A rental firm needs a mobile pneumatic lift-assist manipulator for machine shops, assembly halls and repair jobs. One person must guide heavy parts into fixtures and under machine covers. The part often hangs off the gripper's centre and must not swing. Units change site every few weeks: they are rolled by hand, hauled by the handle, knocked and left dirty. Floors may not be drilled. Repairs are done in the firm's yard with ordinary tools.

Sites offer compressed air, but often no free socket. The firm's grippers stay in use. Each has a 10 mm flange for eight M8 screws on an 80 mm circle, a 40 mm spigot and an 8 mm dowel. It brings its own run handle, clamp valve and load interlock, takes tool air by an 8 mm tube and exchanges four signals by 4 mm tubes.

If the operator lets go, the air fails or a hose bursts, the load must stay up. A hanging load must not be unclamped. Stops are needed beside the load and at the column.

| Need | Target or limit |
|---|---|
| Volume | 120 a year |
| Load at flange, gripper included | 80 kg at 2,500 mm from the column |
| Vertical travel | 1,430 mm, up to 0.5 m/s |
| Lowest flange height | at most 1,250 mm |
| Highest point, arm raised | at most 3,400 mm |
| Base with handle | within 1,250 x 1,300 mm |
| Mass | at most 1,300 kg |
| Resistance to tipping, fully loaded | 1.5 times the tipping moment |
| Turning | whole arm endless; gripper 270° |
| Vertical hand force, load floating | at most 100 N |
| Sideways push at flange | released arm holds 60 N, parked arm 300 N |
| Sinking if a hose bursts | at most 50 mm |
| Haul on handle | 3 kN |
| Air | 6 to 7 bar, G1/2 |
| Standard | EN 14238 |

The designer's answer:

## Standing up without floor bolts

The load weighs 80 x 9.81 = 785 N. With an arm estimated at 1.65 kN m, it puts about 3.75 kN m on the column at the flange's widest, 2,668 mm. About feet 500 mm from the column, load and arm tip with some 2.7 kN m.

The deck is the counterweight: a solid 1,100 x 1,100 x 80 plate of 755 kg. With column and head, about 980 kg resist: 9.6 kN x 0.5 m = 4.8 kN m, or 1.8 times the tipping moment.

## Choosing an arm that cannot swing

| Choice | Taken | Alternative, and why it loses |
|---|---|---|
| Base | solid deck | A 300 kg frame needs feet 680 mm out for the 1.5 ratio, so it is 1.5 m wide |
| Lift | parallelogram | A rope lets an off-centre part swing. A mast carriage 300 mm long carries 2 x 12 kN on its rollers; at 0.005 friction that takes 117 N, over the hand-force limit |
| Reach | links plus a folding forearm | One boom must be 2,600 mm long to reach 2,500 at both ends of travel. It cannot bring the load nearer than 2.5 m, and its load asks 2.04 kN m of the lift instead of 1.26 |

The links are 1,610 mm long. The elbow's axis lies 90 mm beyond them and the forearm adds 968. Swinging ±26.4° gives 2 x 1,610 x sin 26.4° = 1,430 mm, and leaves the links 1,442 mm of reach at both ends: 1,442 + 90 + 968 = 2,500. A forearm of 800 mm would reach that only with the links level, and miss it by 168 mm at the ends. The forearm hangs under the elbow, so the flange is 450 mm below the upper pivots. With those at 2,265 mm, the flange travels from 1,100 to 2,530 mm and the elbow tops out at 3,016.

## Floating 80 kg on one cylinder

A 150 mm cylinder pushes a lever 315 mm under the upper link. Its moment arm about the pivot is 371 mm level, 342 at the top and 319 at the bottom. Load and arm ask about 2.58 kN m level, which 3.94 bar balances.

The bottom is the worst place: 2.31 kN m is needed, and the 4.3 bar limit gives 7.6 kN x 0.319 = 2.42. At a fixed 3.94 bar the hand must add about 65 N there and hold down 44 N at the top.

The upper link bends most just inboard of the lever, with about 1.8 kN m at the bottom of travel. A 60 x 5 tube of 17.8 cm³ sees 101 MPa even without its doublers; pull, twist and weld fatigue have still to be added.

## What turns, and what holds it

Hands turn the three swivels; air brakes hold them. Two 63 mm pistons at 6 bar drag with (1.87 - 0.10) kN x 2 x 0.45 = 1.6 kN.

| Axis | Needed | Given | Bearings |
|---|---|---|---|
| Slew | 60 N x 2.67 m = 160 N m | 235 N m; 172 at 4.5 bar | 3.75 kN m over the 90 mm between the cups' backs: at most 42 kN |
| Lift | 2.31 kN m at the bottom | 2.42 kN m | sealed needles on 30 mm pins |
| Elbow | 60 N x 0.97 m = 58 N m | 210 N m | 0.94 kN m over 58 mm, likewise: at most 16 kN |
| Wrist | set by the gripper's offset | 135 N m | taper rollers, cups 54 mm apart |

Opposed taper rollers carry all three swivels. The smaller slew bearing has a static rating of about 90 kN. The elbow's buffer takes 32 J, which a full load brings at 0.83 m/s.

For transport, 10 mm pins drop into holes in the slew and elbow discs. A 300 N push at full reach puts 800 N m / 0.155 m = 5.2 kN on the slew pin. The disc's middle lies 4 mm below the pin's guided shank, so 21 N m bend the pin with about 210 MPa.

## Keeping the load up

Air held by the gripper's handle opens the cylinder's blocking valve and frees the brakes. Letting go, either stop, or less than 4.5 bar in the reservoir cuts that signal. The stops sit on the forearm beside the wrist and under the cabinet. A hose-break valve is screwed into the blocking valve.

Unclamping air passes only when the cylinder's pressure is near the empty arm's, so a hanging part of more than about 6 kg with the arm level, or 9 kg at the top, cannot be released (0.15 bar of margin x 177 cm² x 371 / 1,610 = 61 N at the flange). A valve in the unclamping line must also wait until the gripper's load interlock signals that the part is set down, to be tested with lighter parts; its place on the full panel and its tubes have to be worked out.

## Making 120 a year

The shapes suit cutting, turning and welding, with fits machined after the weld has pulled.

| Pieces | Material | Process, and what it asks |
|---|---|---|
| Deck | S235 | flame-cut, drilled, tapped |
| Column | S235 | 165 x 8 pipe, welded; top face and register cut afterwards |
| Hub, spindles | C45 | turned; bearing seats ground |
| Head | S355, S235 | flat plates, screwed; floor and sides dowelled |
| Links, forearm | S355 | coped tube, turned bosses; elbow bosses and wrist sleeve bored after welding |
| Levers, cheeks | S355 | laser-cut; pin holes reamed |
| Link pins, thrust washers | C45, phosphor bronze | turned; pins hardened and ground |
| Elbow block | S355 | sawn bar, bored from both ends |
| Brake discs | stainless 430 | laser-cut, ground |
| Calipers | 6061 | milled or turned, anodised |
| Elbow buffer | TPU | milled from sheet |
| Cabinet | DC01, 2 mm | laser-cut, folded, welded |

Cylinder, bearings, seals, castors, feet, rotary union, valves and fittings are bought. The deck has only one column bolt circle, in its middle: on one 260 mm further back, with the arm turned back, 4.2 kN m would stand against 3.2, a ratio of only 1.3.

## Air instead of cables

Air enters the column, passes a lockable shut-off valve and a rotary union, and climbs through the hollow slew spindle to the cabinet. That leaves the slew endless. Tool air, the gripper's signals and the brake lines of elbow and wrist run inside the lower link; all but the elbow's brake line go down the hollow elbow spindle into the forearm. Free loops take up the motion at head and elbow.

## Putting it together and taking it apart

The slew unit is built on the bench and bolted to the column. The head goes on it, then the links, the cylinder, the slew brake, the elbow with the forearm, the elbow's brake and the cabinet. Both elbow cups are pressed in on the bench, so that force does not pass through rollers.

Each trunnion journal belongs to a cap outside the head. With both caps and the rod pin drawn, the cylinder comes out through the front window. For service the shut-off valve is padlocked, the arm let down by a bleed button, the pins dropped and the brakes and reservoir vented; three gauges must read 0.

## Check against the brief

| Target | Verdict |
|---|---|
| 120 a year | met: no piece needs its own mould or die |
| 80 kg | to be tested: by estimate only 5% in hand at the bottom, before friction; if that takes more, the limiter and trip valve must be set higher |
| 2,500 mm reach | met: 2,500 mm at both ends of travel, 2,668 with links level |
| 1,430 mm travel | met, 1,100 to 2,530 mm |
| 0.5 m/s | to be tested; needs about 600 l/min, regulator passes 1,500 |
| Lowest flange, at most 1,250 mm | met, 1,100 mm |
| Highest point, at most 3,400 mm | met, 3,016 mm |
| Base, within 1,250 x 1,300 mm | met, 1,120 x 1,162 mm over foot pads and handle |
| Mass, at most 1,300 kg | met by estimate, 1.0 to 1.1 t; to be weighed |
| Tipping, at least 1.5 | met on its feet, 1.8; missed on its castors, 1.1 |
| Turning | met: endless; gripper 300° |
| Hand force | to be tested: 65 N from geometry, plus friction and the oil cylinder's drag, which may take 35 N and must be worked out |
| Released arm | to be tested: 88 N, or 64 N at 4.5 bar, if the linings keep their friction of 0.45; the second slew caliper must double this |
| Parked arm | met, about 210 MPa in the pin; quenched and tempered 42CrMo4 yields at 750 |
| Hose burst | to be tested; under 40 mm expected |
| Handle | met: 1.5 kN x 508 mm / 4.15 cm³ = 184 MPa above the gussets, under S235's 235 |
| Air; gripper flange | met: G1/2, nothing electric; eight M8 on 80 mm, 40 mm bore, 8 mm dowel hole. The spigot's length (7 mm of room) and the dowel's place are to be asked of the firm |
| Load stays up after letting go or air failure; stops | provided; to be tested |
| No unclamping of a hanging load | missed for parts under about 6 kg, or 9 kg at the top; above that, to be tested |
| EN 14238 | not shown; its clauses have to be worked through, then tested |
| Under machine covers | open: arm and wrist brake need 240 mm above the flange; the covers' room is to be asked |
| Ordinary tools | to be tried: joints are screwed, bearings pressed; new slew and elbow discs must be reamed in place |
| Rolling, knocks, dirt | not shown: the push by hand has to be worked out, blows and dirty brake discs tested |

These are the weak spots:

- On its castors the unit resists sideways tipping with 80 kg by only about 1.1, so it is moved empty and pinned. Nothing in the model stops a lift with the feet up: a valve that feels them has to be worked out. Two nuts locked together on each foot stud, under the deck, let the feet rise only 10 mm off the floor. They catch the unit at a lean of 10 / 160, which moves its 11.7 kN, about 0.9 m up, by 56 mm: 4.8 kN m then stand against 2.7 + 0.7 = 3.4, a ratio of 1.4. That costs clearance: ramps over 6% stop the unit, and so do sills over 10 mm, though these would ask 5.2 kN x 0.65 = 3.4 kN of haul anyway. The firm has yet to say if its ramps are flatter.
- The slew brake holds rather than stops: a full load at 20°/s runs on about 12°, or 12 x 235 / 172 = 16° at 4.5 bar. A second slew caliper must halve that, to be proved by test; its seat on the head and its air tubes have to be worked out.
- After an air failure the reservoir gives two 250 mm lifts of a floating load, never a full lift.
- A part that slips from a closed gripper lets the arm jump, by up to 500 mm on estimate. An oil cylinder above the air cylinder, from head to lever, with a valve that lets the oil run free up to 0.5 m/s and shuts above that, must catch the arm; its size and its way past the air tubes have to be worked out, and its drag adds to the hand force.

The model that follows still lacks four changes, the valve in the unclamping line, the one at the feet, the second slew caliper and the oil cylinder, and each of them holds up its release.

design.py (build123d, millimetres) builds the pieces and their assembly, and ends with product, the parts list, where each made piece names the folder of its shop programs. Its other words: bodies: what moves as one, the first standing still; joins: how the copies of a body hold; joints: a tree, each at 0 in the pose drawn; stops: copies that meet at the end of a range; loops: pins that close a linkage; springs: their two ends; cables: drawn only; order: each copy with the way it comes from, and how far; show: about six seconds of the product at work; carries: the load of its use; yearly: how many are made in a year; spec: the ratings, loads, sizes and flows of such a product; drives: what moves each axis; tools: tool points with their payload; tolerances: datums, sizes and fits that matter, by piece. Part 1 of 5:

FILE: design.py
"""Mobile pneumatic lift-assist manipulator: 80 kg at 2500 mm, 1430 mm of lift.

A deck on castors and feet carries a column, a slewing head, a parallelogram arm
that an air cylinder balances, an underslung forearm and a swivelling tool flange.
"""
import math
from collections import namedtuple

from build123d import *


# ---------------------------------------------------------------- axes
PIVOT_Z = 2265  # upper link's pins, arm level
PIVOT_GAP = 125
LINK_L = 1610
ELBOW_OFFSET = 90
FOREARM_L = 968  # the flange reaches 2500 at both ends of the lift
LIFT = 1430
SWIVEL = 150  # elbow and wrist, each way
LOWER_Z = PIVOT_Z - PIVOT_GAP
ELBOW_X = -LINK_L - ELBOW_OFFSET
WRIST_X = ELBOW_X - FOREARM_L
LIFT_ANGLE = math.degrees(math.asin(LIFT / 2 / LINK_L))
PAYLOAD, SUPPLY_BAR = 80, 6
LIMIT_BAR, TRIP_BAR = 4.3, 4.5  # the most that the cylinder gets, and the least in the reservoir at which the arm runs
PLAY = 0.05  # of a pilot or a running fit, off the shaft
M5, N7 = 0.02, 0.04  # a bearing's seat is so much larger on a shaft, and so much smaller in a bore

# ---------------------------------------------------------------- trolley
DECK, DECK_T, DECK_R = 1100, 80, 60  # solid plate, the counterweight
CASTOR_H, CASTOR_X, CASTOR_Y = 170, 445, 340
CASTOR_PLATE, CASTOR_BOLTS, CASTOR_T, CASTOR_TRAIL = (140, 110), (105, 80), 6, 45
WHEEL_D, WHEEL_W, AXLE_D = 125, 42, 16
DECK_TOP = CASTOR_H + DECK_T
FOOT_PITCH, FOOT_M, FOOT_D, FOOT_H, FOOT_PROUD = 1000, 24, 120, 48, 4
FOOT_GAP = 10  # the most that a foot rises off the floor, to catch the unit if it tips on its castors
HANDLE_D, HANDLE_WALL, HANDLE_R = 42, 4, 65
HANDLE_X, HANDLE_W, HANDLE_KNEE, HANDLE_LEG, HANDLE_LEAN = 525, 600, 600, 215, 15
GUSSET_T = 8
HANDLE_GUSSET = dict(foot=92, height=300, toe=40, land=12)

# ---------------------------------------------------------------- column
COLUMN_D, COLUMN_WALL, COLUMN_L, COLUMN_BORE = 165, 8, 1180, 140
FOOT_FLANGE_D, FOOT_FLANGE_T = 320, 20
STUD_PCD, STUD_M, STUD_L, STUD_IN, STUD_TURN = 260, 16, 100, 28, 15
TOP_FLANGE_D, TOP_FLANGE_T, TOP_PCD = 230, 30, 195
REGISTER_L, REGISTER_RELIEF, REGISTER_PLAY = 16, 2, 0.1  # the top flange's seat for the slew unit
FOOT_GUSSET = dict(foot=76, height=360, toe=50, land=16)
TOP_GUSSET = dict(foot=32, height=60, toe=8, land=12)
INLET_Z, INLET_D, INLET_L, INLET_M = 760, 28, 25, 24
# The shut-off valve sits on a flat on the column's far side, with its ports inside
SHUT_OFF, SHUT_OFF_Z, SHUT_OFF_FLAT, SHUT_OFF_PORTS, SHUT_OFF_SCREWS = (36, 76, 36), 1000, (80, 2), 26, 62
G12, G12_PITCH, G12_CORE = 20.96, 1.814, 19.25  # ISO 228 G1/2
COLUMN_Z = DECK_TOP + FOOT_FLANGE_T
COLUMN_TOP = COLUMN_Z + COLUMN_L + TOP_FLANGE_T

# ---------------------------------------------------------------- swivels
Taper = namedtuple("Taper", "code bore od width cone cup rollers angle grams")  # ISO 355
SLEW_UPPER = Taper("30214", 70, 125, 26.25, 24, 21, 20, 16, 1250)
SLEW_LOWER = Taper("30210", 50, 90, 21.75, 20, 17, 20, 16, 540)
ELBOW_TAPER = Taper("32010", 50, 80, 20, 20, 15.5, 24, 16, 370)
WRIST_TAPER = Taper("32007", 35, 62, 18, 18, 14, 20, 17, 220)
SLEW_SEAL, TAIL_SEAL, ELBOW_SEAL, CAP_SEAL, WRIST_SEAL = (100, 125, 12), (30, 47, 7), (60, 80, 8), (35, 47, 7), (42, 62, 7)  # DIN 3760
NUT_M, NUT_PITCH, NUT_D, NUT_H, RELIEF = 50, 1.5, 70, 14, 3
DISC_T = 5
Disc = namedtuple("Disc", "d bore ring count turn hole pcd screws m")
SLEW_DISC = Disc(350, 104, 310, 24, 0, 11, 138, 6, 6)
ELBOW_DISC = Disc(320, 60.2, 279, 20, 9, 12, 82, 6, 6)
WRIST_DISC = Disc(225, 44.2, 190, 20, 0, 8.5, 58, 4, 5)

HUB_FLANGE_T, HUB_RECESS, HUB_SPIGOT, HUB_PCD = 20, 3, 14, 112
HUB_H, HUB_TOP_D, HUB_WAIST_D, HUB_FOOT_D = 155, 150, 132, 140
HUB_SEATS = (25, 115)  # backs of the two cups, over the hub's foot
NIPPLE_Z = 70
HUB_Z = COLUMN_TOP + HUB_FLANGE_T - HUB_RECESS
SLEW_DISC_Z = HUB_Z + HUB_H
SLEW_FLANGE_D, SLEW_FLANGE_T, SLEW_PCD, SLEW_PILOT, SLEW_PILOT_H, SLEW_L = 170, 30, 140, 80, 5, 227
UNION_D, UNION_L, UNION_NECK, UNION_FORK, UNION_DOWEL_L, UNION_DOWEL_SEAT = 48, 56, 26, 36, 50, 10

FOREARM_TOP = 1950
ELBOW_FLANGE_D, ELBOW_FLANGE_T, ELBOW_PCD, ELBOW_TURN, ELBOW_PILOT, ELBOW_BORE = 170, 15, 146, 15, 50, 25
ELBOW_NECK_D, ELBOW_NECK_H = 100, 40
BLOCK, BLOCK_H, BLOCK_Z, BLOCK_SEATS = 100, 110, 2040, (30, 88)
DUST_CAP_D, DUST_CAP_H, DUST_CAP_ROOM = 88, 23, 14.5
ELBOW_SPINDLE_Z = FOREARM_TOP + ELBOW_FLANGE_T
ELBOW_DISC_Z = ELBOW_SPINDLE_Z + ELBOW_FLANGE_T + ELBOW_NECK_H

SLEEVE_D, SLEEVE_H, SLEEVE_Z, SLEEVE_SEATS = 75, 110, 1883, (28, 82)
CLIP_D, CLIP_T, CLIP_SLOT = 65, 2, 2.15  # DIN 472, 62 x 2: the cups' shoulders
TOOL_D, TOOL_T, TOOL_PCD, TOOL_PILOT, TOOL_Z = 105, 10, 80, 40, 1815
WRIST_END, WRIST_BORE, WRIST_NUT_D, WRIST_NUT_H, WRIST_PILOT = 30, 16, 72, 16, 44
KEY_W, KEY_H, KEY_L, KEY_SEAT, KEY_WAY = 8, 7, 28, 4, 3.3  # DIN 6885, two opposite: 100 MPa on their flanks at the brake's 135 N m

# ---------------------------------------------------------------- brakes
# At 6 bar a caliper's two opposed pistons drag with 1600 N: 235 N m on the slew disc, 210 on the elbow's and 135 on the wrist's.
CALIPER_L, CALIPER_W, CALIPER_H, LID_T, LID_SCREWS = 100, 75, 86, 10, 60
SLOT_W, SLOT_L, SLOT_EYE, DISC_IN = 10, 72, 12, 66
PISTON_X, PISTON_D, PISTON_H, PISTON_ROOM, LINING_D, LINING_T, LINING_GAP = 38, 63, 9, 17, 36, 4, 1
GUIDE_X, GUIDE_Y, GUIDE_D, GUIDE_L, GUIDE_SEAT, COLLAR_D, COLLAR_T, COLLAR_Z = 87.5, 26, 14, 68, 3.5, 18, 3, 65
LID_RING, PISTON_RING, RING_LEAD, LID_PORT_Z, LID_FEED_Y = (65, 2), (58, 2.5), 1.5, 4.5, 20  # the lead-in opens to 64.7, for a ring of 63.8
SHELF_T, LEG_H, LEG_SCREW_Z, LEG_DOWEL_Z, LEG_SCREW_Y, PAD_T = 12, 60, 42, 22, 25, 18
MOUNT_TO_DISC = (CALIPER_H - DISC_T) / 2
WRIST_DISC_Z = FOREARM_TOP + PAD_T + MOUNT_TO_DISC
SLEW_SHELF_Z, ELBOW_SHELF_Z = (z + DISC_T + MOUNT_TO_DISC for z in (SLEW_DISC_Z, ELBOW_DISC_Z))
SLEW_JAW, ELBOW_JAW, WRIST_JAW = (disc.d / 2 - DISC_IN for disc in (SLEW_DISC, ELBOW_DISC, WRIST_DISC))

# ---------------------------------------------------------------- end stops and parking locks
DOG_L, DOG_W, DOG_T, STOP_ANGLE = 90, 22, 12, 180 - SWIVEL  # the stop ring's dog
STOP_W, STOP_H, STOP_T, STOP_L, STOP_GAP = 88, 46, 14, 48, 1  # the elbow's stop: its flange and rib, and the gap over the disc
STOP_Y_PITCH, STOP_SCREW_Z, STOP_DOWEL_Z, STOP_DOWEL_D, STOP_DOWEL_L, RING_DOWEL_SEAT = 66, 10, 36, 10, 28, 12
BUFFER_X, BUFFER_FLANK = (53, 105), 98
WRIST_STOP_D, PEG_D, PEG_H, PEG_LIP = 20, 12, 14, 3
ANGLE_LEGS, ANGLE_T, ELBOW_LOCK_AT = (100, 50), 8, 81
LOCK_PIN, LOCK_SHANK, LOCK_NECK, LOCK_KNOB, LOCK_TRAVEL, LOCK_GAP = 10, 12, 9, (22, 18), 10, 1
LOCK_BODY_D, LOCK_BODY_L, LOCK_SCREW_Z, LOCK_M, LOCK_SCREW_L = 25, 60, 44, 6, 12
DISC_DOWEL_D, DISC_DOWEL_L = 6, 16

# ---------------------------------------------------------------- head
HEAD_Z, HEAD_H, HEAD_W, HEAD_FRONT, HEAD_BACK = 1695, 640, 256, -85, 90
SIDE_T, FACE_T, FLOOR_T = 20, 10, 40
HEAD_IN = HEAD_W - 2 * SIDE_T
HEAD_SCREWS_X = [(HEAD_FRONT + HEAD_BACK) / 2 + k * 70 for k in (-1, 0, 1)]
HEAD_DOWELS_X = [(HEAD_FRONT + HEAD_BACK) / 2 + x for x in (-52, -22, 22, 52)]  # they carry the arm's moment into the floor
HEAD_SCREWS_Z, FRONT_SCREWS_Y, BACK_SCREWS_Y = (24, 400, 615), 19, 60
DOWEL_D, DOWEL_L, DOWEL_PRESS = 16, 28, 0.02  # the hole that keeps a dowel is so much under size
DOWEL_PLAY, DOWEL_POSITION = 0.1, 0.04  # the blind hole that goes over a dowel is so much over size, and both holes lie within that zone
SHORT_D, SHORT_L, SHORT_SEAT = 8, 12, 6.3  # dowels behind the cheeks and the shelves' legs
LINK_SLOT, NOTCH_X, WINDOW_W, WINDOW_Z = 85, -28, 195, (42, 343, 402)
LIMIT_HOLE_D, LIMIT_HOLE_Z, LOWER_PIN_HOLE = 20, 2035, 38
TUBE_WAYS, TUBE_WAY_D = ((-65, 1812), (-65, 2062)), 50  # (y, z), from head to cabinet
PIVOT_PLATE_W, PIVOT_PLATE_T, TONGUE, ADJUSTER_DROP, ADJUSTER_X, ADJUSTER_SHANK = 60, 12, 20, 180, 36, 16

# ---------------------------------------------------------------- parallelogram
TUBE, TUBE_WALL, TUBE_R, COPE_LAND = 60, 5, 6, 24.5
BOSS_D, PIN_D, PIN_END, WASHER_D, WASHER_T, WASHER_SEAT = 70, 30, 24, 50, 4, 1
NEEDLE_OD, NEEDLE_L, NEEDLE_D, NEEDLE_COUNT, NEEDLE_SEAL = 37, 24, 2.5, 31, 3  # HK3024-2RS, sealed and greased for life
LINK_WAY_X, LINK_WAY, BRAKE_WAY_D = 68, (44, 30), 12
DOUBLER_T, DOUBLER_H, DOUBLER_TAPER = 6, 52, 188
HEAD_DOUBLER, LEVER_DOUBLER_L = (40, 375), 420
LEVER_X, LEVER_DROP, LEVER_W, LEVER_T, LEVER_R, LEVER_TOP, LEVER_SLANT = -1210, 315, 150, 10, 36, 26, 12
LEVER_KNEES, LEVER_SCREWS = (60, 225), 90
LEVER_BLOCK, LEVER_BLOCK_DROP, LEVER_BLOCK_SCREWS = (55, 90), 218, (35, 70)
LEVER_IN = TUBE + 2 * DOUBLER_T
CHEEK_T, CHEEK_R, CHEEK_SLOPES, CHEEK_SCREWS, CHEEK_SCREW_Z = 10, 36, (45, 50), 60, 54
ROLLER_D, ROLLER_WALL, ROLLER_L, ROLLER_PLAY = 20, 2, 99.4, 0.5  # loose on the cheek bar, over the air tubes
CHEEK_DOWEL_X, END_PLAY = 38, 0.3  # the play is left at each side of a boss or trunnion, and under each pivot plate
PIN_CAP_D, PIN_CAP_T, ELBOW_CAP_D, ELBOW_CAP_T = 33, 8, 46, 5
FOREARM_TAIL, FOREARM_DOUBLER_TIP, END_PLATE_T = 82, 577, 4
RIB = dict(foot=46, height=52, toe=4, land=4)
# The port plate closes a hand hole in the forearm's far wall; places on it count from its middle, toward the wrist and up
PORT_PLATE, PORT_PLATE_T, PORT_PLATE_X, PORT_SCREWS, HAND_HOLE = (170, 48), 5, FOREARM_L - 130, (154, 30), (132, 36)
PORT_ROW, ARM_STOP, BRAKE_WAY_X = 9, (-38, 0), FOREARM_L - WRIST_JAW - PISTON_X - PORT_PLATE_X
TOOL_PORTS = {"tool": (25, 0), "handle": (5, PORT_ROW), "empty": (-13, -PORT_ROW), "loaded": (BRAKE_WAY_X, -PORT_ROW), "release": (5, -PORT_ROW)}

# ---------------------------------------------------------------- cylinder
TRUNNION_X, TRUNNION_Z = -30, 1895
TRUNNION_BLOCK, TRUNNION_BACK = (160, 180, 80), 22
TRUNNION_CAP_D, TRUNNION_CAP_T, TRUNNION_SCREWS, TRUNNION_SPIGOT = 90, 10, 52, 45
BUSH_BORE, BUSH_OD, BUSH_L, BUSH_FLANGE, BUSH_WALL, BUSH_CH = 20, 23, 21.5, 30, 1.5, 0.6  # ISO 3547 flanged bush, PTFE-lined: it runs dry, at 9.5 MPa
CYL_BORE, CYL_OD, CYL_CAP, CYL_CAP_T, CYL_TIES, TIE_D, CYL_STROKE, CYL_PISTON, ROD_D = 150, 160, 170, 52, 132, 16, 330, 28, 40
BUMPER, BUMPER_ROOM = (70, 48, 10.5), 10
PORT_THREAD, REAR_PORT, FRONT_PORT = 14, (-1, 0, 0), (0, 1, 0)  # ISO 1179-1 G1/2, below and on the far side
GLAND_D, GLAND_L, TIE_IN = 58, 35, 20
NOSE_PLATE, NOSE_T, NOSE_SLOT = (45, 160), 10, (30, 10)
ROD_M, BALL_BORE, EYE_D, EYE_W, BALL_D, BALL_W, EYE_L = 24, 25, 60, 22, 42.86, 31, 94  # ISO 12240-4 rod end
ROD_PIN_D = 20
CYL_REAR = TRUNNION_BLOCK[2] - TRUNNION_BACK
BARREL_FROM = CYL_REAR + CYL_CAP_T
BARREL_TO = BARREL_FROM + CYL_STROKE + CYL_PISTON + 2 * BUMPER_ROOM
CYL_FRONT, TIE_L = BARREL_TO + CYL_CAP_T, BARREL_TO - BARREL_FROM + 2 * TIE_IN


def cylinder_length(lift):
    """From trunnion to rod pin, with the arm raised by that angle."""
    pin = Vector(LEVER_X, 0, -LEVER_DROP).rotate(Axis.Y, lift)
    return (pin + Vector(-TRUNNION_X, 0, PIVOT_Z - TRUNNION_Z)).length


CYL_L = cylinder_length(0)
CYL_TILT = math.degrees(math.asin((PIVOT_Z - LEVER_DROP - TRUNNION_Z) / CYL_L))
STROKE = [cylinder_length(side * LIFT_ANGLE) - CYL_L for side in (-1, 1)]
THRUST = LIMIT_BAR / 10 * math.pi * CYL_BORE**2 / 4

# ---------------------------------------------------------------- cabinet
SHEET, BEND_R, SEAM, DOOR_GAP = 2, 2, 0.5, 0.2
CABINET_X, CABINET_Z, CABINET_D, CABINET_W, CABINET_H = HEAD_BACK + FACE_T, 1770, 206, 300, 550
DOOR_X, DOOR_LIP, DOOR_SCREW, DOOR_PITCH = 311, 19, 11.5, 200
BOX_X, BOX = 245, (80, 250, 35)
BUTTON_D, STOP_Y, G18, G18_PITCH = 16, -45, 9.73, 0.907  # the stop hangs under the box
BLEEDS, BLEED_X, GAUGE_Z = {"cylinder": 30, "brakes": 65, "reservoir": 100}, -17, 16  # each store of air has a vent under the box and a gauge in its back, at that y
PANEL, PANEL_T, PANEL_GAP, PANEL_SCREWS, SHELL_SCREWS = (286, 530), 6, 7, (200, 510), (200, 400)
CABINET_MID = CABINET_Z + CABINET_H / 2
PANEL_X = CABINET_X + SHEET + PANEL_GAP + PANEL_T
TANK_D, TANK_L, TANK_Y, TANK_Z, TANK_FEET, TANK_BOSS = 160, 420, 62, 2040, 470, 6
FLOOR_WAYS = {"slew": (SLEW_JAW + PISTON_X, 50), "filters": (190, -139), "tank": (190, 92)}  # for the slew brake's tube and the drains
COLLET, EAR_T = 8, 3
# Valves on the panel: middle (y, z), size (across, up, deep), ports as (across, up, tube)
Valve = namedtuple("Valve", "places size ports")
AIR_UNIT = Valve([(-82, 2232)], (114, 40, 46), {"in": (-46, 0, 12), "out": (46, 0, 12)})
PILOT_REGULATOR = Valve([(-112, 2014), (-54, 2014)], (46, 40, 34), {"in": (-16, -12, 4), "out": (16, -12, 4)})
SELECTOR = Valve([(-57, 1973)], (64, 18, 28), {name: (12 * k, 0, 4) for k, name in enumerate(("out", "low", "empty", "loaded", "high"), -2)})
LIMITER = Valve([(-116, 1973)], (46, 18, 28), {"out": (-16, 0, 4), "in": (4, 0, 4)})
BRAKE_VALVE = Valve([(-57, 1943)], (64, 18, 28), {name: (10.5 * (k - 2.5), 0, 4) for k, name in enumerate(("elbow", "pilot", "wrist", "in", "dump", "slew"))})
TRIP_VALVE = Valve([(-116, 1943)], (46, 18, 28), {name: (11 * k - 16.5, 0, 4) for k, name in enumerate(("lift", "sense", "in", "brakes"))})
MANIFOLD = Valve([(-82, 1904)], (110, 36, 24), {"main": (-44, 7, 12), "tool": (0, 7, 8), "in": (44, 7, 12),
                                                **{name: (18 * k, -11, 4) for k, name in enumerate(("gauge", "sense", "low", "high", "brakes"), -2)}})
MAIN_REGULATOR = Valve([(-82, 1857)], (100, 34, 50), {"out": (-38, 0, 12), "pilot": (-18, 9, 4), "in": (38, 0, 12)})
RELEASE_VALVE = Valve([(8, 1803)], (64, 18, 28), {name: (12 * k, 0, 4) for k, name in enumerate(("sense", "block", "in", "out", "bleed"), -2)})  # "in" runs through to "block", "sense" to "bleed"
VALVES = (AIR_UNIT, PILOT_REGULATOR, SELECTOR, LIMITER, BRAKE_VALVE, TRIP_VALVE, MANIFOLD, MAIN_REGULATOR, RELEASE_VALVE)
STOP_VALVE, STOP_PORT_DEPTH, BLEED_VALVE = (22, 28, 28), 23, (22, 22, 24)

# ================================================================ features that many pieces share
UP, DOWN, EAST, WEST, FAR, NEAR = (0, 0, 1), (0, 0, -1), (1, 0, 0), (-1, 0, 0), (0, 1, 0), (0, -1, 0)
BASE, HANG = (Align.CENTER, Align.CENTER, Align.MIN), (Align.CENTER, Align.CENTER, Align.MAX)
SIDES = (-1, 1)
PITCH = {4: 0.7, 5: 0.8, 6: 1, 8: 1.25, 10: 1.5, 12: 1.75, 16: 2, 24: 3}
CLEARANCE = {4: 4.5, 5: 5.5, 6: 6.6, 8: 9, 10: 11, 12: 13.5, 16: 17.5}
HEAD_D = {4: 7, 5: 8.5, 6: 10, 8: 13, 10: 16, 12: 18}  # ISO 4762, DIN 7984
LOW_HEAD = {6: 4, 8: 5}  # DIN 7984
HEXAGON = {10: (16, 6.4, 8.4), 16: (24, 10, 14.8), 24: (36, 15, 12)}  # across flats, bolt head, nut
DRILL_POINT, REAM_STOCK, REAM_RUN, BORE_STOCK, LEAD_ANGLE = 118, 0.3, 0.5, 0.8, 30
Holes = namedtuple("Holes", "kind points along d depth through tap thread pitch sink recess lead", defaults=(0, 0, 0, 0, None, 0))
Turned = namedtuple("Turned", "outside inside grooves threads edge ring_grooves", defaults=((), (), 0.5, ()))


def sin(degrees):
    return math.sin(math.radians(degrees))


def cos(degrees):
    return math.cos(math.radians(degrees))


def tan(degrees):
    return math.tan(math.radians(degrees))


def circle_of(pcd, count, z, turn=0, x=0):
    return [(x + pcd / 2 * cos(turn + 360 * k / count), pcd / 2 * sin(turn + 360 * k / count), z) for k in range(count)]


def corners_of(across, along, z, x=0, y=0):
    return [(x + i * across / 2, y + j * along / 2, z) for i in SIDES for j in SIDES]


def drilled(points, along, d, depth, through=True):
    return Holes("drill", points, along, d, depth, through)


def reamed(points, along, d, depth, through=True):
    return Holes("ream", points, along, d, depth, through)


def bored(points, along, d, depth, through=True):
    return Holes("bore", points, along, d, depth, through)


def tapped(points, along, m, thread, through=False, pitch=None):
    pitch = pitch or PITCH[m]
    core = G12_CORE if m == G12 else round(m - pitch + 0.01, 1)
    return Holes("tap", points, along, core, thread if through else thread + 2 * pitch, through, m, thread, pitch)


def for_screw(points, along, m, depth, head="proud"):
    """Clearance holes for a head that stands proud, or is countersunk, or lies in a counterbore ("cap", "low")."""
    holes = drilled(points, along, CLEARANCE[m], depth)
    if head == "sunk":
        return holes._replace(sink=2.24 * m)
    if head == "proud":
        return holes
    return holes._replace(recess=(HEAD_D[m] + 1, (LOW_HEAD[m] if head == "low" else m) + 0.5))


def drill(*sets):
    """Cuts each set of holes in the part that is being built."""
    for holes in sets:
        with Locations(*[Plane(point, z_dir=holes.along) for point in holes.points]):
            if holes.depth > holes.thread:
                Cylinder(holes.d / 2, holes.depth, align=BASE, mode=Mode.SUBTRACT)
            if holes.kind in ("drill", "ream") and not holes.through:
                pilot, beyond = ((holes.d - REAM_STOCK) / 2, REAM_RUN) if holes.kind == "ream" else (holes.d / 2, 0)
                Cylinder(pilot, holes.depth + beyond, align=BASE, mode=Mode.SUBTRACT)
                with Locations((0, 0, holes.depth + beyond)):
                    Cone(pilot, 0, pilot / tan(DRILL_POINT / 2), align=BASE, mode=Mode.SUBTRACT)
            if holes.tap:
                Cylinder(holes.tap / 2, holes.thread, align=BASE, mode=Mode.SUBTRACT)
            if holes.recess:
                Cylinder(holes.recess[0] / 2, holes.recess[1], align=BASE, mode=Mode.SUBTRACT)
            if holes.sink:
                Cone(holes.sink / 2, holes.d / 2, (holes.sink - holes.d) / 2, align=BASE, mode=Mode.SUBTRACT)
            if holes.lead:
                Cone(holes.d / 2 + holes.lead * tan(LEAD_ANGLE), holes.d / 2, holes.lead, align=BASE, mode=Mode.SUBTRACT)


def steps(z, *rows):
    """A stepped profile as (diameter, z), from z upward; each row is a diameter and the height at which it ends."""
    points = []
    for d, top in rows:
        points += [(d, z), (d, top)]
        z = top
    return points


def contour(shape):
    """Half section of a turned piece as (radius, z), with a lead-in chamfer on each square outer corner."""
    ring = [Vector(d / 2, z) for d, z in (*shape.outside, *reversed(shape.inside))]
    points = []
    for before, here, after in zip(ring[-1:] + ring, ring, ring[1:] + ring[:1]):
        back, on = before - here, after - here
        size = min(shape.edge, 0.4 * back.length, 0.4 * on.length)
        if here.X > 0 and size > 0.1 and on.normalized().cross(back.normalized()).Z > 0.99:
            points += [here + back.normalized() * size, here + on.normalized() * size]
        else:
            points.append(here)
    return [(p.X, p.Y) for p in points]


def turn(shape):
    """Revolves a turned piece about z and sinks its grooves."""
    with BuildSketch(Plane.XZ) as section:
        Polygon(*contour(shape), align=None)
        for d, low, high in shape.grooves:
            with Locations((d / 2, low)):
                Rectangle(10, high - low, align=Align.MIN, mode=Mode.SUBTRACT)
        for d, low, high in shape.ring_grooves:
            with Locations((0, low)):
                Rectangle(d / 2, high - low, align=Align.MIN, mode=Mode.SUBTRACT)
    revolve(section.sketch, Axis.Z)


def ring_of(outside, bore, height, edge=0.5):
    return Turned(steps(0, (outside, height)), steps(0, (bore, height)), edge=edge)


def outline(*corners):
    """A flat outline through corners (x, y) or (x, y, radius)."""
    with BuildSketch() as flat:
        Polygon(*[corner[:2] for corner in corners], align=None)
        for x, y, *radius in corners:
            if radius:
                fillet(flat.vertices().sort_by_distance((x, y, 0))[0], radius[0])
    return flat.sketch


def gusset(foot, height, toe, land, relief=8):
    """A stiffener whose square corner is the origin, clipped there to clear the weld."""
    with BuildPart() as plate:
        extrude(outline((relief, 0), (foot, 0), (foot, toe), (land, height), (0, height), (0, relief)), GUSSET_T, dir=UP)
    return plate.part


def channel(width, depth, length, plane):
    """Sheet folded to a U that stands on z = 0, with its section in that plane."""
    with BuildSketch(plane) as section:
        for inset, mode in ((0, Mode.ADD), (SHEET, Mode.SUBTRACT)):
            radius = BEND_R + SHEET - inset
            add(outline((inset - width / 2, inset, radius), (width / 2 - inset, inset, radius), (width / 2 - inset, depth), (inset - width / 2, depth)), mode=mode)
    extrude(section.sketch, length / 2, both=True)


def tray(length, width, depth):
    """Sheet folded on four sides; the walls along x close over the ends of the other two."""
    fold = BEND_R + SHEET
    channel(length, depth, width - 2 * fold, Plane.XZ)
    channel(width, depth, length - 2 * fold, Plane.YZ)
    with Locations(*[(0, side * (width - SHEET) / 2, fold + SHEET) for side in SIDES]):
        Box(length, SHEET, depth - fold - SHEET, align=BASE)
    with Locations(*[(side * (length - SHEET) / 2, 0, fold + SHEET) for side in SIDES]):
        Box(SHEET, width - 2 * (SHEET + SEAM), depth - fold - SHEET, align=BASE)


def hexagon(across, height, z=0, mode=Mode.ADD):
    with BuildSketch(Plane.XY.offset(z)) as flats:
        RegularPolygon(across / 2, 6, major_radius=False)
    extrude(flats.sketch, height, mode=mode)


# ================================================================ trolley
CASTORS = corners_of(2 * CASTOR_X, 2 * CASTOR_Y, 0)
FEET = corners_of(FOOT_PITCH, FOOT_PITCH, 0)
DECK_HOLES = [
    tapped(corners_of(FOOT_PITCH, FOOT_PITCH, DECK_T), DOWN, FOOT_M, DECK_T, through=True),
    tapped(circle_of(STUD_PCD, 6, DECK_T), DOWN, STUD_M, STUD_IN + 4),
    tapped([p for x, y, z in CASTORS for p in corners_of(*CASTOR_BOLTS, z, x, y)], UP, 10, 22),
]
HANDLE_TOP = (HANDLE_LEG * sin(HANDLE_LEAN), HANDLE_KNEE + HANDLE_LEG * cos(HANDLE_LEAN))
HANDLE_VENT = [drilled([(HANDLE_D / 2, HANDLE_W / 2, 40)], WEST, 4, HANDLE_WALL + 1)]


def make_deck():
    with BuildPart() as deck:
        with BuildSketch():
            RectangleRounded(DECK, DECK, DECK_R)
        extrude(amount=DECK_T)
        drill(*DECK_HOLES)
    return deck.part


def make_handle():
    half = [(0, 0), (0, HANDLE_KNEE), HANDLE_TOP]
    with BuildPart() as handle:
        with BuildLine() as path:
            FilletPolyline(*[(x, side * HANDLE_W / 2, z) for side in SIDES for x, z in half[::-side]], radius=HANDLE_R)
        with BuildSketch(Plane((0, -HANDLE_W / 2, 0))):
            Circle(HANDLE_D / 2)
            Circle(HANDLE_D / 2 - HANDLE_WALL, mode=Mode.SUBTRACT)
        sweep(path=path.wire())
        drill(*HANDLE_VENT)
    return handle.part


def make_handle_gusset():
    return gusset(**HANDLE_GUSSET)


# ================================================================ column
STUD_HOLES = for_screw(circle_of(STUD_PCD, 6, FOOT_FLANGE_T), DOWN, STUD_M, FOOT_FLANGE_T)
JACK_HOLES = tapped(circle_of(STUD_PCD, 6, FOOT_FLANGE_T, STUD_TURN), DOWN, 12, FOOT_FLANGE_T, through=True)
FOOT_FLANGE_HOLES = [STUD_HOLES, JACK_HOLES, tapped([(0, -FOOT_FLANGE_D / 2, FOOT_FLANGE_T / 2)], FAR, 8, 12)]  # the last takes a strap against static charge
SHUT_OFF_SEAT = Plane((0, COLUMN_D / 2 - SHUT_OFF_FLAT[1], SHUT_OFF_Z - COLUMN_Z), x_dir=WEST, z_dir=FAR)
COLUMN_HOLES = [tapped([(-COLUMN_D / 2, 0, INLET_Z - COLUMN_Z)], EAST, INLET_M, COLUMN_WALL + 2, through=True, pitch=1.5),
                drilled([SHUT_OFF_SEAT.origin + (0, 0, side * SHUT_OFF_PORTS / 2) for side in SIDES], NEAR, 20, COLUMN_WALL),
                tapped([SHUT_OFF_SEAT.origin + (0, 0, side * SHUT_OFF_SCREWS / 2) for side in SIDES], NEAR, 6, COLUMN_WALL, through=True)]
TOP_FLANGE = Turned(steps(0, (TOP_FLANGE_D, TOP_FLANGE_T)),
                    [*steps(0, (COLUMN_BORE + REGISTER_RELIEF, TOP_FLANGE_T - REGISTER_L - REGISTER_RELIEF / 2)), *steps(TOP_FLANGE_T - REGISTER_L, (COLUMN_BORE, TOP_FLANGE_T))], edge=1)
TOP_FLANGE_HOLES = [tapped(circle_of(TOP_PCD, 6, TOP_FLANGE_T), DOWN, 10, TOP_FLANGE_T, through=True)]


def make_foot_flange():
    with BuildPart() as flange:
        with BuildSketch():
            Circle(FOOT_FLANGE_D / 2)
            Circle(COLUMN_BORE / 2, mode=Mode.SUBTRACT)
        extrude(amount=FOOT_FLANGE_T)
        drill(*FOOT_FLANGE_HOLES)
    return flange.part


def make_column_tube():
    with BuildPart() as tube:
        with BuildSketch():
            Circle(COLUMN_D / 2)
            Circle(COLUMN_D / 2 - COLUMN_WALL, mode=Mode.SUBTRACT)
        extrude(amount=COLUMN_L)
        with Locations(SHUT_OFF_SEAT):
            Box(COLUMN_D, *SHUT_OFF_FLAT, align=BASE, mode=Mode.SUBTRACT)
        drill(*COLUMN_HOLES)
    return tube.part


def make_top_flange():
    with BuildPart() as flange:
        turn(TOP_FLANGE)
        drill(*TOP_FLANGE_HOLES)
    return flange.part


def make_foot_gusset():
    return gusset(**FOOT_GUSSET)


def make_top_gusset():
    return gusset(**TOP_GUSSET)


# ================================================================ slew unit
def slew_dowels(z):
    """Between the slew disc's screws."""
    return circle_of(SLEW_DISC.pcd, SLEW_DISC.screws, z, 180 / SLEW_DISC.screws)


HUB_FLOOR = HUB_FLANGE_T - HUB_RECESS
TAIL_SEAL_Z = -6
HUB_FLANGE = Turned(
    steps(-HUB_SPIGOT, (COLUMN_BORE - REGISTER_PLAY, 0), (TOP_FLANGE_D, HUB_FLANGE_T)),
    steps(-HUB_SPIGOT, (TAIL_SEAL[0] + 2, TAIL_SEAL_Z), (TAIL_SEAL[1], TAIL_SEAL_Z + TAIL_SEAL[2]), (NUT_D + 8, HUB_FLOOR), (HUB_FOOT_D, HUB_FLANGE_T)), edge=1)
HUB_FLANGE_HOLES = [
    for_screw(circle_of(TOP_PCD, 6, HUB_FLANGE_T), DOWN, 10, HUB_FLANGE_T, "cap"),
    for_screw(circle_of(HUB_PCD, 8, -HUB_SPIGOT, 22.5), UP, 10, HUB_SPIGOT + HUB_FLOOR),
    reamed([(UNION_FORK, 0, -HUB_SPIGOT)], UP, SHORT_D - DOWEL_PRESS, UNION_DOWEL_SEAT, through=False),  # its dowel keeps the rotary union's housing from turning
]
HUB = Turned(
    [(HUB_FOOT_D - PLAY, 0), (HUB_FOOT_D - PLAY, 8), (HUB_WAIST_D, 19), (HUB_TOP_D, HUB_H - 20), (HUB_TOP_D, HUB_H)],
    [*steps(0, (SLEW_LOWER.od - N7, HUB_SEATS[0]), (SLEW_LOWER.od - 8, 60)), *steps(100, (SLEW_UPPER.od - 10, HUB_SEATS[1]), (SLEW_UPPER.od - N7, HUB_H))], edge=1)
NIPPLE_R = 70.5
HUB_HOLES = [
    tapped(circle_of(HUB_PCD, 8, 0, 22.5), UP, 10, 22),
    tapped(circle_of(SLEW_DISC.pcd, SLEW_DISC.screws, HUB_H), DOWN, SLEW_DISC.m, 13),
    tapped([(0, NIPPLE_R, NIPPLE_Z)], NEAR, 6, 8)._replace(depth=29, through=True),  # grease way
    reamed(slew_dowels(HUB_H), DOWN, DISC_DOWEL_D - DOWEL_PRESS, DISC_DOWEL_L - DISC_T, through=False),
]
# Heights on the slew spindle count from its flange's top, on which the head stands.
UPPER_CONE = HUB_Z + HUB_SEATS[1] + SLEW_UPPER.width - HEAD_Z
LOWER_CONE = HUB_Z + HUB_SEATS[0] - SLEW_LOWER.width - HEAD_Z
SLEW_THREAD = LOWER_CONE - NUT_H - 2
SLEW_SPINDLE = Turned(
    steps(-SLEW_L, (TAIL_SEAL[0], SLEW_THREAD), (NUT_M, LOWER_CONE), (SLEW_LOWER.bore + M5, LOWER_CONE + 26), (60, UPPER_CONE - 30), (SLEW_UPPER.bore + M5, UPPER_CONE),
          (SLEW_SEAL[0], -SLEW_FLANGE_T), (SLEW_FLANGE_D, 0), (SLEW_PILOT - PLAY, SLEW_PILOT_H)),
    steps(-SLEW_L, (G12_CORE, SLEW_PILOT_H)),  # the supply air passes through
    grooves=[(NUT_M - 2.3, LOWER_CONE - RELIEF + 1, LOWER_CONE + 1)], threads=[(NUT_M, NUT_PITCH, SLEW_THREAD, LOWER_CONE - RELIEF + 1)], edge=1)
SLEW_SPINDLE_HOLES = [
    tapped(circle_of(SLEW_PCD, 8, 0, 22.5), DOWN, 12, SLEW_FLANGE_T, through=True),
    tapped([(0, 0, SLEW_PILOT_H)], DOWN, G12, 14, pitch=G12_PITCH),
    tapped([(0, 0, -SLEW_L)], UP, G12, 14, pitch=G12_PITCH),
]


def make_hub_flange():
    with BuildPart() as flange:
        turn(HUB_FLANGE)
        drill(*HUB_FLANGE_HOLES)
    return flange.part


def make_slew_hub():
    with BuildPart() as hub:
        turn(HUB)
        drill(*HUB_HOLES)
    return hub.part


def make_slew_spindle():
    with BuildPart() as spindle:
        turn(SLEW_SPINDLE)
        drill(*SLEW_SPINDLE_HOLES)
    return spindle.part


# ================================================================ brakes
def ring_dowels(z):
    """They key the stop ring and the elbow's disc to the spindle."""
    return circle_of(ELBOW_DISC.pcd, 3, z, 180 / ELBOW_DISC.screws)


def disc_holes(disc):
    """The fixing screws, the ring of holes that takes the parking pin or the wrist's stop, and the dowels of slew and elbow."""
    under_ring = disc is ELBOW_DISC
    return [for_screw(circle_of(disc.pcd, disc.screws, DISC_T), DOWN, disc.m, DISC_T, "proud" if under_ring else "sunk"),
            drilled(circle_of(disc.ring, disc.count, DISC_T, disc.turn), DOWN, disc.hole, DISC_T),
            *[reamed(ring_dowels(DISC_T), DOWN, STOP_DOWEL_D, DISC_T)] * under_ring,
            *[reamed(slew_dowels(DISC_T), DOWN, DISC_DOWEL_D, DISC_T)] * (disc is SLEW_DISC)]


def brake_disc(disc, ways=()):
    with BuildPart() as plate:
        with BuildSketch():
            Circle(disc.d / 2)
            Circle(disc.bore / 2, mode=Mode.SUBTRACT)
            for way in ways:
                with Locations(way):
                    Circle(HEAD_D[10] / 2 + 1, mode=Mode.SUBTRACT)
        extrude(amount=DISC_T)
        drill(*disc_holes(disc))
    return plate.part


def make_slew_disc():
    return brake_disc(SLEW_DISC, circle_of(TOP_PCD, 6, 0))  # the hub flange's screws and their driver pass through


def make_elbow_disc():
    return brake_disc(ELBOW_DISC)


def make_wrist_disc():
    return brake_disc(WRIST_DISC)


def stop_points(x, z):
    return [(x, side * STOP_Y_PITCH / 2, z) for side in SIDES]


def dog_flank(along):
    """A point on the dog's flank, at the end of the elbow's swing."""
    return along * cos(STOP_ANGLE) + DOG_W / 2 * sin(STOP_ANGLE), along * sin(STOP_ANGLE) - DOG_W / 2 * cos(STOP_ANGLE)


# The elbow's swing ends between spindle and block, clear of the brake: the dog of a ring on the spindle meets a buffer on a rib behind the block.
# 80 kg swung in at 49 degrees a second, 0.83 m/s at the wrist, bring 32 J, which the buffer takes with 6.5 kN at 73 from the axis: 475 N m, through dowels at both ends.
STOP_FACE, STOP_DROP = BLOCK / 2 + STOP_T, BLOCK_Z - ELBOW_DISC_Z - DISC_T - STOP_GAP
ELBOW_STOP_HOLES = [for_screw(stop_points(STOP_FACE, STOP_SCREW_Z), WEST, 10, STOP_T), reamed(stop_points(STOP_FACE, STOP_DOWEL_Z), WEST, STOP_DOWEL_D, STOP_T)]
STOP_RING_HOLES = [for_screw(circle_of(ELBOW_DISC.pcd, ELBOW_DISC.screws, DOG_T), DOWN, ELBOW_DISC.m, DOG_T, "sunk"), reamed(ring_dowels(DOG_T), DOWN, STOP_DOWEL_D, DOG_T)]
WRIST_STOP = Turned(steps(0, (PEG_D, PEG_H), (PEG_D + PEG_LIP, PEG_H + PEG_LIP)), steps(0, (0, PEG_H + PEG_LIP)))
WRIST_STOP_HOLES = [tapped([(0, 0, 0)], UP, 8, PEG_H + PEG_LIP, through=True)]


def make_stop_ring():
    with BuildPart() as ring:
        with BuildSketch() as flat:
            Circle(ELBOW_NECK_D / 2)
            Rectangle(DOG_L, DOG_W, align=(Align.MAX, Align.CENTER))
            tip, root = flat.vertices().group_by(Axis.X)[:2]
            fillet([*tip, *root], 4)
            Circle(ELBOW_SEAL[0] / 2 + 0.5, mode=Mode.SUBTRACT)
        extrude(amount=DOG_T)
        drill(*STOP_RING_HOLES)
    return ring.part


def make_elbow_stop():
    """Drawn about the elbow's axis, from the block's underside."""
    with BuildPart() as stop:
        with Locations((BLOCK / 2, 0, STOP_H)):
            Box(STOP_T, STOP_W, STOP_H, align=(Align.MIN, Align.CENTER, Align.MAX))
            Box(STOP_L, STOP_T, STOP_H + STOP_DROP, align=(Align.MIN, Align.CENTER, Align.MAX))
        with Locations((BLOCK / 2, 0, 0)):
            Box(STOP_T, STOP_W, STOP_DROP, align=(Align.MIN, Align.CENTER, Align.MAX), mode=Mode.SUBTRACT)  # the buffer closes round the rib here
        drill(*ELBOW_STOP_HOLES)
    return stop.part


def make_elbow_buffer():
    """Polyurethane of 90 Shore A, pushed over the stop's rib and bonded."""
    inner, outer = BUFFER_X
    x, y = dog_flank(BUFFER_FLANK)
    half = [(inner, y - (x - inner) * tan(STOP_ANGLE)), (x, y, 2), (outer, y - (outer - x) / tan(STOP_ANGLE), 8)]
    with BuildPart() as buffer:
        with BuildSketch():
            add(outline(*[(u, -v, *radius) for u, v, *radius in half], *half[::-1]))
            with Locations((STOP_FACE, 0)):
                Rectangle(STOP_L - STOP_T, STOP_T, align=(Align.MIN, Align.CENTER), mode=Mode.SUBTRACT)
        extrude(amount=DOG_T)
    return buffer.part


def make_wrist_stop():
    with BuildPart() as peg:
        turn(WRIST_STOP)
        drill(*WRIST_STOP_HOLES)
    return peg.part


# A lock's bracket is an angle with its heel at the origin: one leg stands against the head or the cheek, the other reaches over the disc.
Lock = namedtuple("Lock", "foot leg length over_disc pin screws m")
SLEW_LOCK = Lock(*ANGLE_LEGS[::-1], 160, 6, (0, (SLEW_DISC.ring - HEAD_W) / 2), (60, 80), 12)
ELBOW_LOCK = Lock(*ANGLE_LEGS, 80, DOG_T + 3, (ELBOW_DISC.ring / 2 * cos(ELBOW_LOCK_AT), ELBOW_DISC.ring / 2 * sin(ELBOW_LOCK_AT) - BLOCK / 2 - CHEEK_T), (28, 38), 8)
SLEW_LOCK_Z, ELBOW_LOCK_Z = SLEW_DISC_Z + DISC_T + SLEW_LOCK.over_disc, ELBOW_DISC_Z + DISC_T + ELBOW_LOCK.over_disc


def lock_holes(lock):
    across, up = lock.screws
    return [for_screw([(side * across, ANGLE_T, up) for side in SIDES], NEAR, lock.m, ANGLE_T), drilled([(*lock.pin, ANGLE_T)], DOWN, LOCK_BODY_D, ANGLE_T)]


def lock_taps(lock, x, y, thickness):
    """In a far plate, whose outer face is z = 0, for a bracket with its heel at x and y."""
    across, up = lock.screws
    return tapped([(x + side * across, y + up, 0) for side in SIDES], UP, lock.m, thickness, through=True)


def lock_bracket(lock):
    with BuildPart() as bracket:
        with BuildSketch(Plane.YZ):
            add(outline((0, 0), (lock.foot, 0), (lock.foot, ANGLE_T), (ANGLE_T, ANGLE_T), (ANGLE_T, lock.leg), (0, lock.leg)))
        extrude(amount=lock.length / 2, both=True)
        drill(*lock_holes(lock))
    return bracket.part


def make_slew_lock_bracket():
    return lock_bracket(SLEW_LOCK)


def make_elbow_lock_bracket():
    return lock_bracket(ELBOW_LOCK)


# The plunger's body is welded into its bracket. A thumb screw bears in the pin's neck: it clamps the pin up or down, and ends its travel.
LOCK_BODY = ring_of(LOCK_BODY_D - 0.1, LOCK_SHANK, LOCK_BODY_L)
LOCK_BODY_HOLES = [tapped([(0, LOCK_BODY_D / 2, LOCK_SCREW_Z)], NEAR, LOCK_M, (LOCK_BODY_D - LOCK_NECK) / 2, through=True), reamed([(0, 0, LOCK_BODY_L)], DOWN, LOCK_SHANK, LOCK_BODY_L)]
LOCK_TOP = LOCK_BODY_L + LOCK_TRAVEL + LOCK_KNOB[1]
LOCK_BOLT = Turned(steps(0, (LOCK_PIN, LOCK_TRAVEL + 0.5), (LOCK_SHANK - PLAY, LOCK_TOP - LOCK_KNOB[1]), (LOCK_KNOB[0], LOCK_TOP)), steps(0, (0, LOCK_TOP)),
                   grooves=[(LOCK_NECK, LOCK_SCREW_Z - LOCK_M / 2, LOCK_SCREW_Z + LOCK_M / 2 + LOCK_TRAVEL + 0.5)])


def make_lock_body():
    with BuildPart() as body:
        turn(LOCK_BODY)
        drill(LOCK_BODY_HOLES[0])
    return body.part


def make_lock_pin():
    with BuildPart() as pin:
        turn(LOCK_BOLT)
    return pin.part

# A caliper's x runs from the tips of its jaws to its back, and its z away from its mount. Each jaw has a piston under a lid.
PISTON_L = MOUNT_TO_DISC - LINING_GAP - LINING_T - LID_T
LID_GROOVE = (LID_RING[0], LID_RING[0] + 2.8 * LID_RING[1], 0.75 * LID_RING[1])  # inside, outside, depth
BODY_H = CALIPER_H - 2 * LID_T


def guides(z, x=0):
    return [(x + GUIDE_X, side * GUIDE_Y, z) for side in SIDES]


def mount_holes(z, way, thickness, x=0):
    """In a shelf or pad: the seats of the caliper's two sleeves, and the threads under them."""
    return [bored(guides(z, x), way, GUIDE_D, GUIDE_SEAT, through=False), tapped(guides(z, x), way, 8, thickness, through=True)]


JAW_HOLES = [[bored([(PISTON_X, 0, z)], way, PISTON_D, PISTON_ROOM, through=False)._replace(lead=RING_LEAD), tapped(corners_of(LID_SCREWS, LID_SCREWS, z, PISTON_X), way, 5, 12)]
             for z, way in ((LID_T, UP), (LID_T + BODY_H, DOWN))]
CALIPER_HOLES = [
    bored([(PISTON_X, 0, LID_T)], UP, LINING_D, BODY_H),
    reamed(guides(LID_T + BODY_H), DOWN, GUIDE_D, BODY_H)._replace(recess=(COLLAR_D + 1, LID_T + BODY_H - COLLAR_Z)),
    drilled([(SLOT_L, CALIPER_W / 2, CALIPER_H / 2)], NEAR, SLOT_EYE, CALIPER_W),
]
LID_HOLES = [
    for_screw(corners_of(LID_SCREWS, LID_SCREWS, 0, PISTON_X), UP, 5, LID_T, "sunk"),
    drilled(guides(0), UP, COLLAR_D + 1, LID_T),
    drilled([(PISTON_X, side * LID_FEED_Y, LID_T) for side in SIDES], DOWN, 3, LID_T - LID_PORT_Z),
    *[tapped([(PISTON_X, side * CALIPER_W / 2, LID_PORT_Z)], (0, -side, 0), 5, 8)._replace(depth=CALIPER_W / 2 - LID_FEED_Y + 2) for side in SIDES],  # a port on each side; one is plugged
]
PISTON = Turned(steps(0, (PISTON_D - 0.1, PISTON_H), (LINING_D - 0.1, PISTON_L)), steps(0, (PISTON_D - 8, 1), (0, PISTON_L)), grooves=[(PISTON_D - 4.2, 2.8, 6.2)])
# The sleeve guides the caliper into its place and takes the shear; it stops short of its seat's floor, so its collar clamps the caliper on the mount.
GUIDE_SLEEVE = Turned(steps(0, (GUIDE_D - PLAY, GUIDE_L), (COLLAR_D, GUIDE_L + COLLAR_T)), steps(0, (CLEARANCE[8], GUIDE_L + COLLAR_T)), edge=0.3)


def make_caliper_body():
    with BuildPart() as body:
        with Locations((CALIPER_L / 2, 0, LID_T)):
            Box(CALIPER_L, CALIPER_W, BODY_H, align=BASE)
        with Locations((SLOT_L / 2, 0, CALIPER_H / 2)):
            Box(SLOT_L, CALIPER_W, SLOT_W, mode=Mode.SUBTRACT)
        drill(*JAW_HOLES[0], *JAW_HOLES[1], *CALIPER_HOLES)
    return body.part


def make_caliper_lid():
    with BuildPart() as lid:
        with Locations((CALIPER_L / 2, 0, 0)):
            Box(CALIPER_L, CALIPER_W, LID_T, align=BASE)
        with BuildSketch(Plane((PISTON_X, 0, LID_T))):
            Circle(LID_GROOVE[1] / 2)
            Circle(LID_GROOVE[0] / 2, mode=Mode.SUBTRACT)
        extrude(amount=-LID_GROOVE[2], mode=Mode.SUBTRACT)
        drill(*LID_HOLES)
    return lid.part


def make_brake_piston():
    with BuildPart() as piston:
        turn(PISTON)
    return piston.part


def make_guide_sleeve():
    with BuildPart() as sleeve:
        turn(GUIDE_SLEEVE)
    return sleeve.part


SLEW_SHELF_L = SLEW_JAW + CALIPER_L - CABINET_X - SHELF_T
ELBOW_SHELF_L = ELBOW_JAW + CALIPER_L - BLOCK / 2 - SHELF_T
LEG_HOLES = [for_screw([(side * LEG_SCREW_Y, LEG_SCREW_Z, SHELF_T) for side in SIDES], DOWN, 8, SHELF_T, "low"),
             reamed([(side * LEG_SCREW_Y, LEG_DOWEL_Z, 0) for side in SIDES], UP, SHORT_D + DOWEL_PLAY, SHORT_SEAT, through=False)]
PAD_HOLES = [for_screw(corners_of(50, 32, PAD_T, 40), DOWN, 5, PAD_T, "cap"), *mount_holes(PAD_T, DOWN, PAD_T)]


def shelf_holes(length):
    return mount_holes(0, UP, SHELF_T, length - CALIPER_L)


def shelf(length):
    half = CALIPER_W / 2
    with BuildPart() as plate:
        extrude(outline((0, -half), (length, -half, 8), (length, half, 8), (0, half)), SHELF_T, dir=UP)
        drill(*shelf_holes(length))
    return plate.part


def make_slew_shelf():
    return shelf(SLEW_SHELF_L)


def make_elbow_shelf():
    return shelf(ELBOW_SHELF_L)


def make_shelf_leg():
    half = CALIPER_W / 2
    with BuildPart() as leg:
        extrude(outline((-half, 0), (half, 0), (half, LEG_H, 8), (-half, LEG_H, 8)), SHELF_T, dir=UP)
        drill(*LEG_HOLES)
    return leg.part


def make_caliper_pad():
    with BuildPart() as pad:
        with Locations((CALIPER_L / 2, 0, 0)):
            Box(CALIPER_L, CALIPER_W, PAD_T, align=BASE)
        drill(*PAD_HOLES)
    return pad.part


# ================================================================ head
def outer_face(thickness, hand):
    """Height of a side plate's outer face, and the way into it: hand is -1 for the near plate and 1 for the far one."""
    return (thickness, DOWN) if hand < 0 else (0, UP)


def side_holes(hand):
    face, inward = outer_face(SIDE_T, hand)
    inner, outward = outer_face(SIDE_T, -hand)
    return [
        for_screw([(x, SIDE_T / 2, face) for x in HEAD_SCREWS_X], inward, 8, SIDE_T, "cap"),
        for_screw([(x, HEAD_H - SIDE_T / 2, face) for x in HEAD_SCREWS_X], inward, 8, SIDE_T, "cap"),
        bored([(0, PIVOT_Z - HEAD_Z, face)], inward, PIN_D, SIDE_T),
        bored([(TRUNNION_X, TRUNNION_Z - HEAD_Z, face)], inward, TRUNNION_SPIGOT, SIDE_T),
        reamed([(side * ADJUSTER_X, PIVOT_Z - ADJUSTER_DROP - HEAD_Z, face) for side in SIDES], inward, ADJUSTER_SHANK, SIDE_T),
        tapped(corners_of(TRUNNION_SCREWS, TRUNNION_SCREWS, face, TRUNNION_X, TRUNNION_Z - HEAD_Z), inward, 6, SIDE_T, through=True),
        bored([(x, FLOOR_T / 2, inner) for x in HEAD_DOWELS_X], outward, DOWEL_D + DOWEL_PLAY, DOWEL_L / 2 + 0.5, through=False),
        tapped([(HEAD_FRONT, z, SIDE_T / 2) for z in HEAD_SCREWS_Z], EAST, 6, 15),
        tapped([(HEAD_BACK, z, SIDE_T / 2) for z in HEAD_SCREWS_Z], WEST, 6, 15),
        *[lock_taps(SLEW_LOCK, 0, SLEW_LOCK_Z - HEAD_Z, SIDE_T)] * (hand > 0),
    ]


def head_side(hand):
    with BuildPart() as side:
        with BuildSketch():
            with Locations((HEAD_FRONT, 0)):
                Rectangle(HEAD_BACK - HEAD_FRONT, HEAD_H, align=Align.MIN)
            with Locations((0, LOWER_Z - HEAD_Z)):
                Circle(LOWER_PIN_HOLE / 2, mode=Mode.SUBTRACT)  # leaves the lower pin free to be set
            with Locations((TRUNNION_X, LIMIT_HOLE_Z - HEAD_Z)):
                Circle(LIMIT_HOLE_D / 2, mode=Mode.SUBTRACT)  # for the optional travel limiter
        extrude(amount=SIDE_T)
        drill(*side_holes(hand))
    return side.part


def make_near_head_side():
    return head_side(-1)


def make_far_head_side():
    return head_side(1)


EDGE_TAPS = [tapped([(x, side * HEAD_IN / 2, SIDE_T / 2) for x in HEAD_SCREWS_X], (0, -side, 0), 8, 17) for side in SIDES]
FLOOR_HOLES = [
    for_screw(circle_of(SLEW_PCD, 8, FLOOR_T, 22.5), DOWN, 12, FLOOR_T, "cap"),
    bored([(0, 0, FLOOR_T)], DOWN, SLEW_PILOT, FLOOR_T),
    *EDGE_TAPS,
    *[bored([(x, side * HEAD_IN / 2, FLOOR_T / 2) for x in HEAD_DOWELS_X], (0, -side, 0), DOWEL_D - DOWEL_PRESS, DOWEL_L / 2, through=False) for side in SIDES],
    tapped([(HEAD_FRONT, side * FRONT_SCREWS_Y, SIDE_T / 2) for side in SIDES], EAST, 6, 10.5),
    tapped([(HEAD_BACK, side * BACK_SCREWS_Y, SIDE_T / 2) for side in SIDES], WEST, 6, 15),
]
ROOF_HOLES = [tapped([(0, 0, SIDE_T)], DOWN, 12, SIDE_T, through=True), *EDGE_TAPS]  # the first takes a lifting eye
FACE_SCREWS = [(side * (HEAD_W - SIDE_T) / 2, z, FACE_T) for side in SIDES for z in HEAD_SCREWS_Z]
FRONT_HOLES = [for_screw(FACE_SCREWS + [(side * FRONT_SCREWS_Y, SIDE_T / 2, FACE_T) for side in SIDES], DOWN, 6, FACE_T, "cap")]
BACK_HOLES = [
    for_screw(FACE_SCREWS + [(side * BACK_SCREWS_Y, SIDE_T / 2, FACE_T) for side in SIDES], DOWN, 6, FACE_T, "cap"),
    tapped(corners_of(*PANEL_SCREWS, FACE_T, 0, CABINET_MID - HEAD_Z), DOWN, 8, FACE_T, through=True),
    tapped([(side * LEG_SCREW_Y, SLEW_SHELF_Z + LEG_SCREW_Z - HEAD_Z, FACE_T) for side in SIDES], DOWN, 8, FACE_T, through=True),
    reamed([(side * LEG_SCREW_Y, SLEW_SHELF_Z + LEG_DOWEL_Z - HEAD_Z, FACE_T) for side in SIDES], DOWN, SHORT_D - DOWEL_PRESS, SHORT_SEAT, through=False),
    tapped(corners_of(*SHELL_SCREWS, FACE_T, 0, CABINET_MID - HEAD_Z), DOWN, 6, FACE_T, through=True),
]


def make_head_floor():
    with BuildPart() as floor:
        with Locations(((HEAD_FRONT + HEAD_BACK) / 2, 0, 0)):
            Box(HEAD_BACK - HEAD_FRONT, HEAD_IN, FLOOR_T, align=BASE)
        drill(*FLOOR_HOLES)
    return floor.part


def make_head_roof():
    half, slot = HEAD_IN / 2, LINK_SLOT / 2
    with BuildPart() as roof:
        extrude(outline((HEAD_FRONT, -half), (HEAD_BACK, -half), (HEAD_BACK, half), (HEAD_FRONT, half),
                        (HEAD_FRONT, slot), (NOTCH_X, slot, 12), (NOTCH_X, -slot, 12), (HEAD_FRONT, -slot)), SIDE_T, dir=UP)
        drill(*ROOF_HOLES)
    return roof.part


def make_head_front():
    sill, shoulder, neck = WINDOW_Z
    half = [(HEAD_W / 2, 0), (HEAD_W / 2, HEAD_H), (LINK_SLOT / 2, HEAD_H), (LINK_SLOT / 2, neck, 20), (WINDOW_W / 2, shoulder, 30), (WINDOW_W / 2, sill, 20)]
    with BuildPart() as front:
        extrude(outline(*half, *[(-x, *rest) for x, *rest in reversed(half)]), FACE_T, dir=UP)
        drill(*FRONT_HOLES)
    return front.part


def make_head_back():
    with BuildPart() as back:
        with BuildSketch():
            Rectangle(HEAD_W, HEAD_H, align=(Align.CENTER, Align.MIN))
            with Locations(*[(y, z - HEAD_Z) for y, z in TUBE_WAYS]):
                Circle(TUBE_WAY_D / 2, mode=Mode.SUBTRACT)
        extrude(amount=FACE_T)
        drill(*BACK_HOLES)
    return back.part


PIVOT_PLATE_HOLES = [reamed([(0, 0, PIVOT_PLATE_T), (0, -PIVOT_GAP, PIVOT_PLATE_T)], DOWN, PIN_END, PIVOT_PLATE_T)]
TONGUE_L = 24
SHANK_L = SIDE_T - 1  # a pin cap inside the head draws the block home
ADJUSTER_HOLES = [tapped([(TONGUE / 2, 0, TONGUE / 2)], WEST, 10, TONGUE, through=True), tapped([(0, 0, -SHANK_L)], UP, 6, 14)]
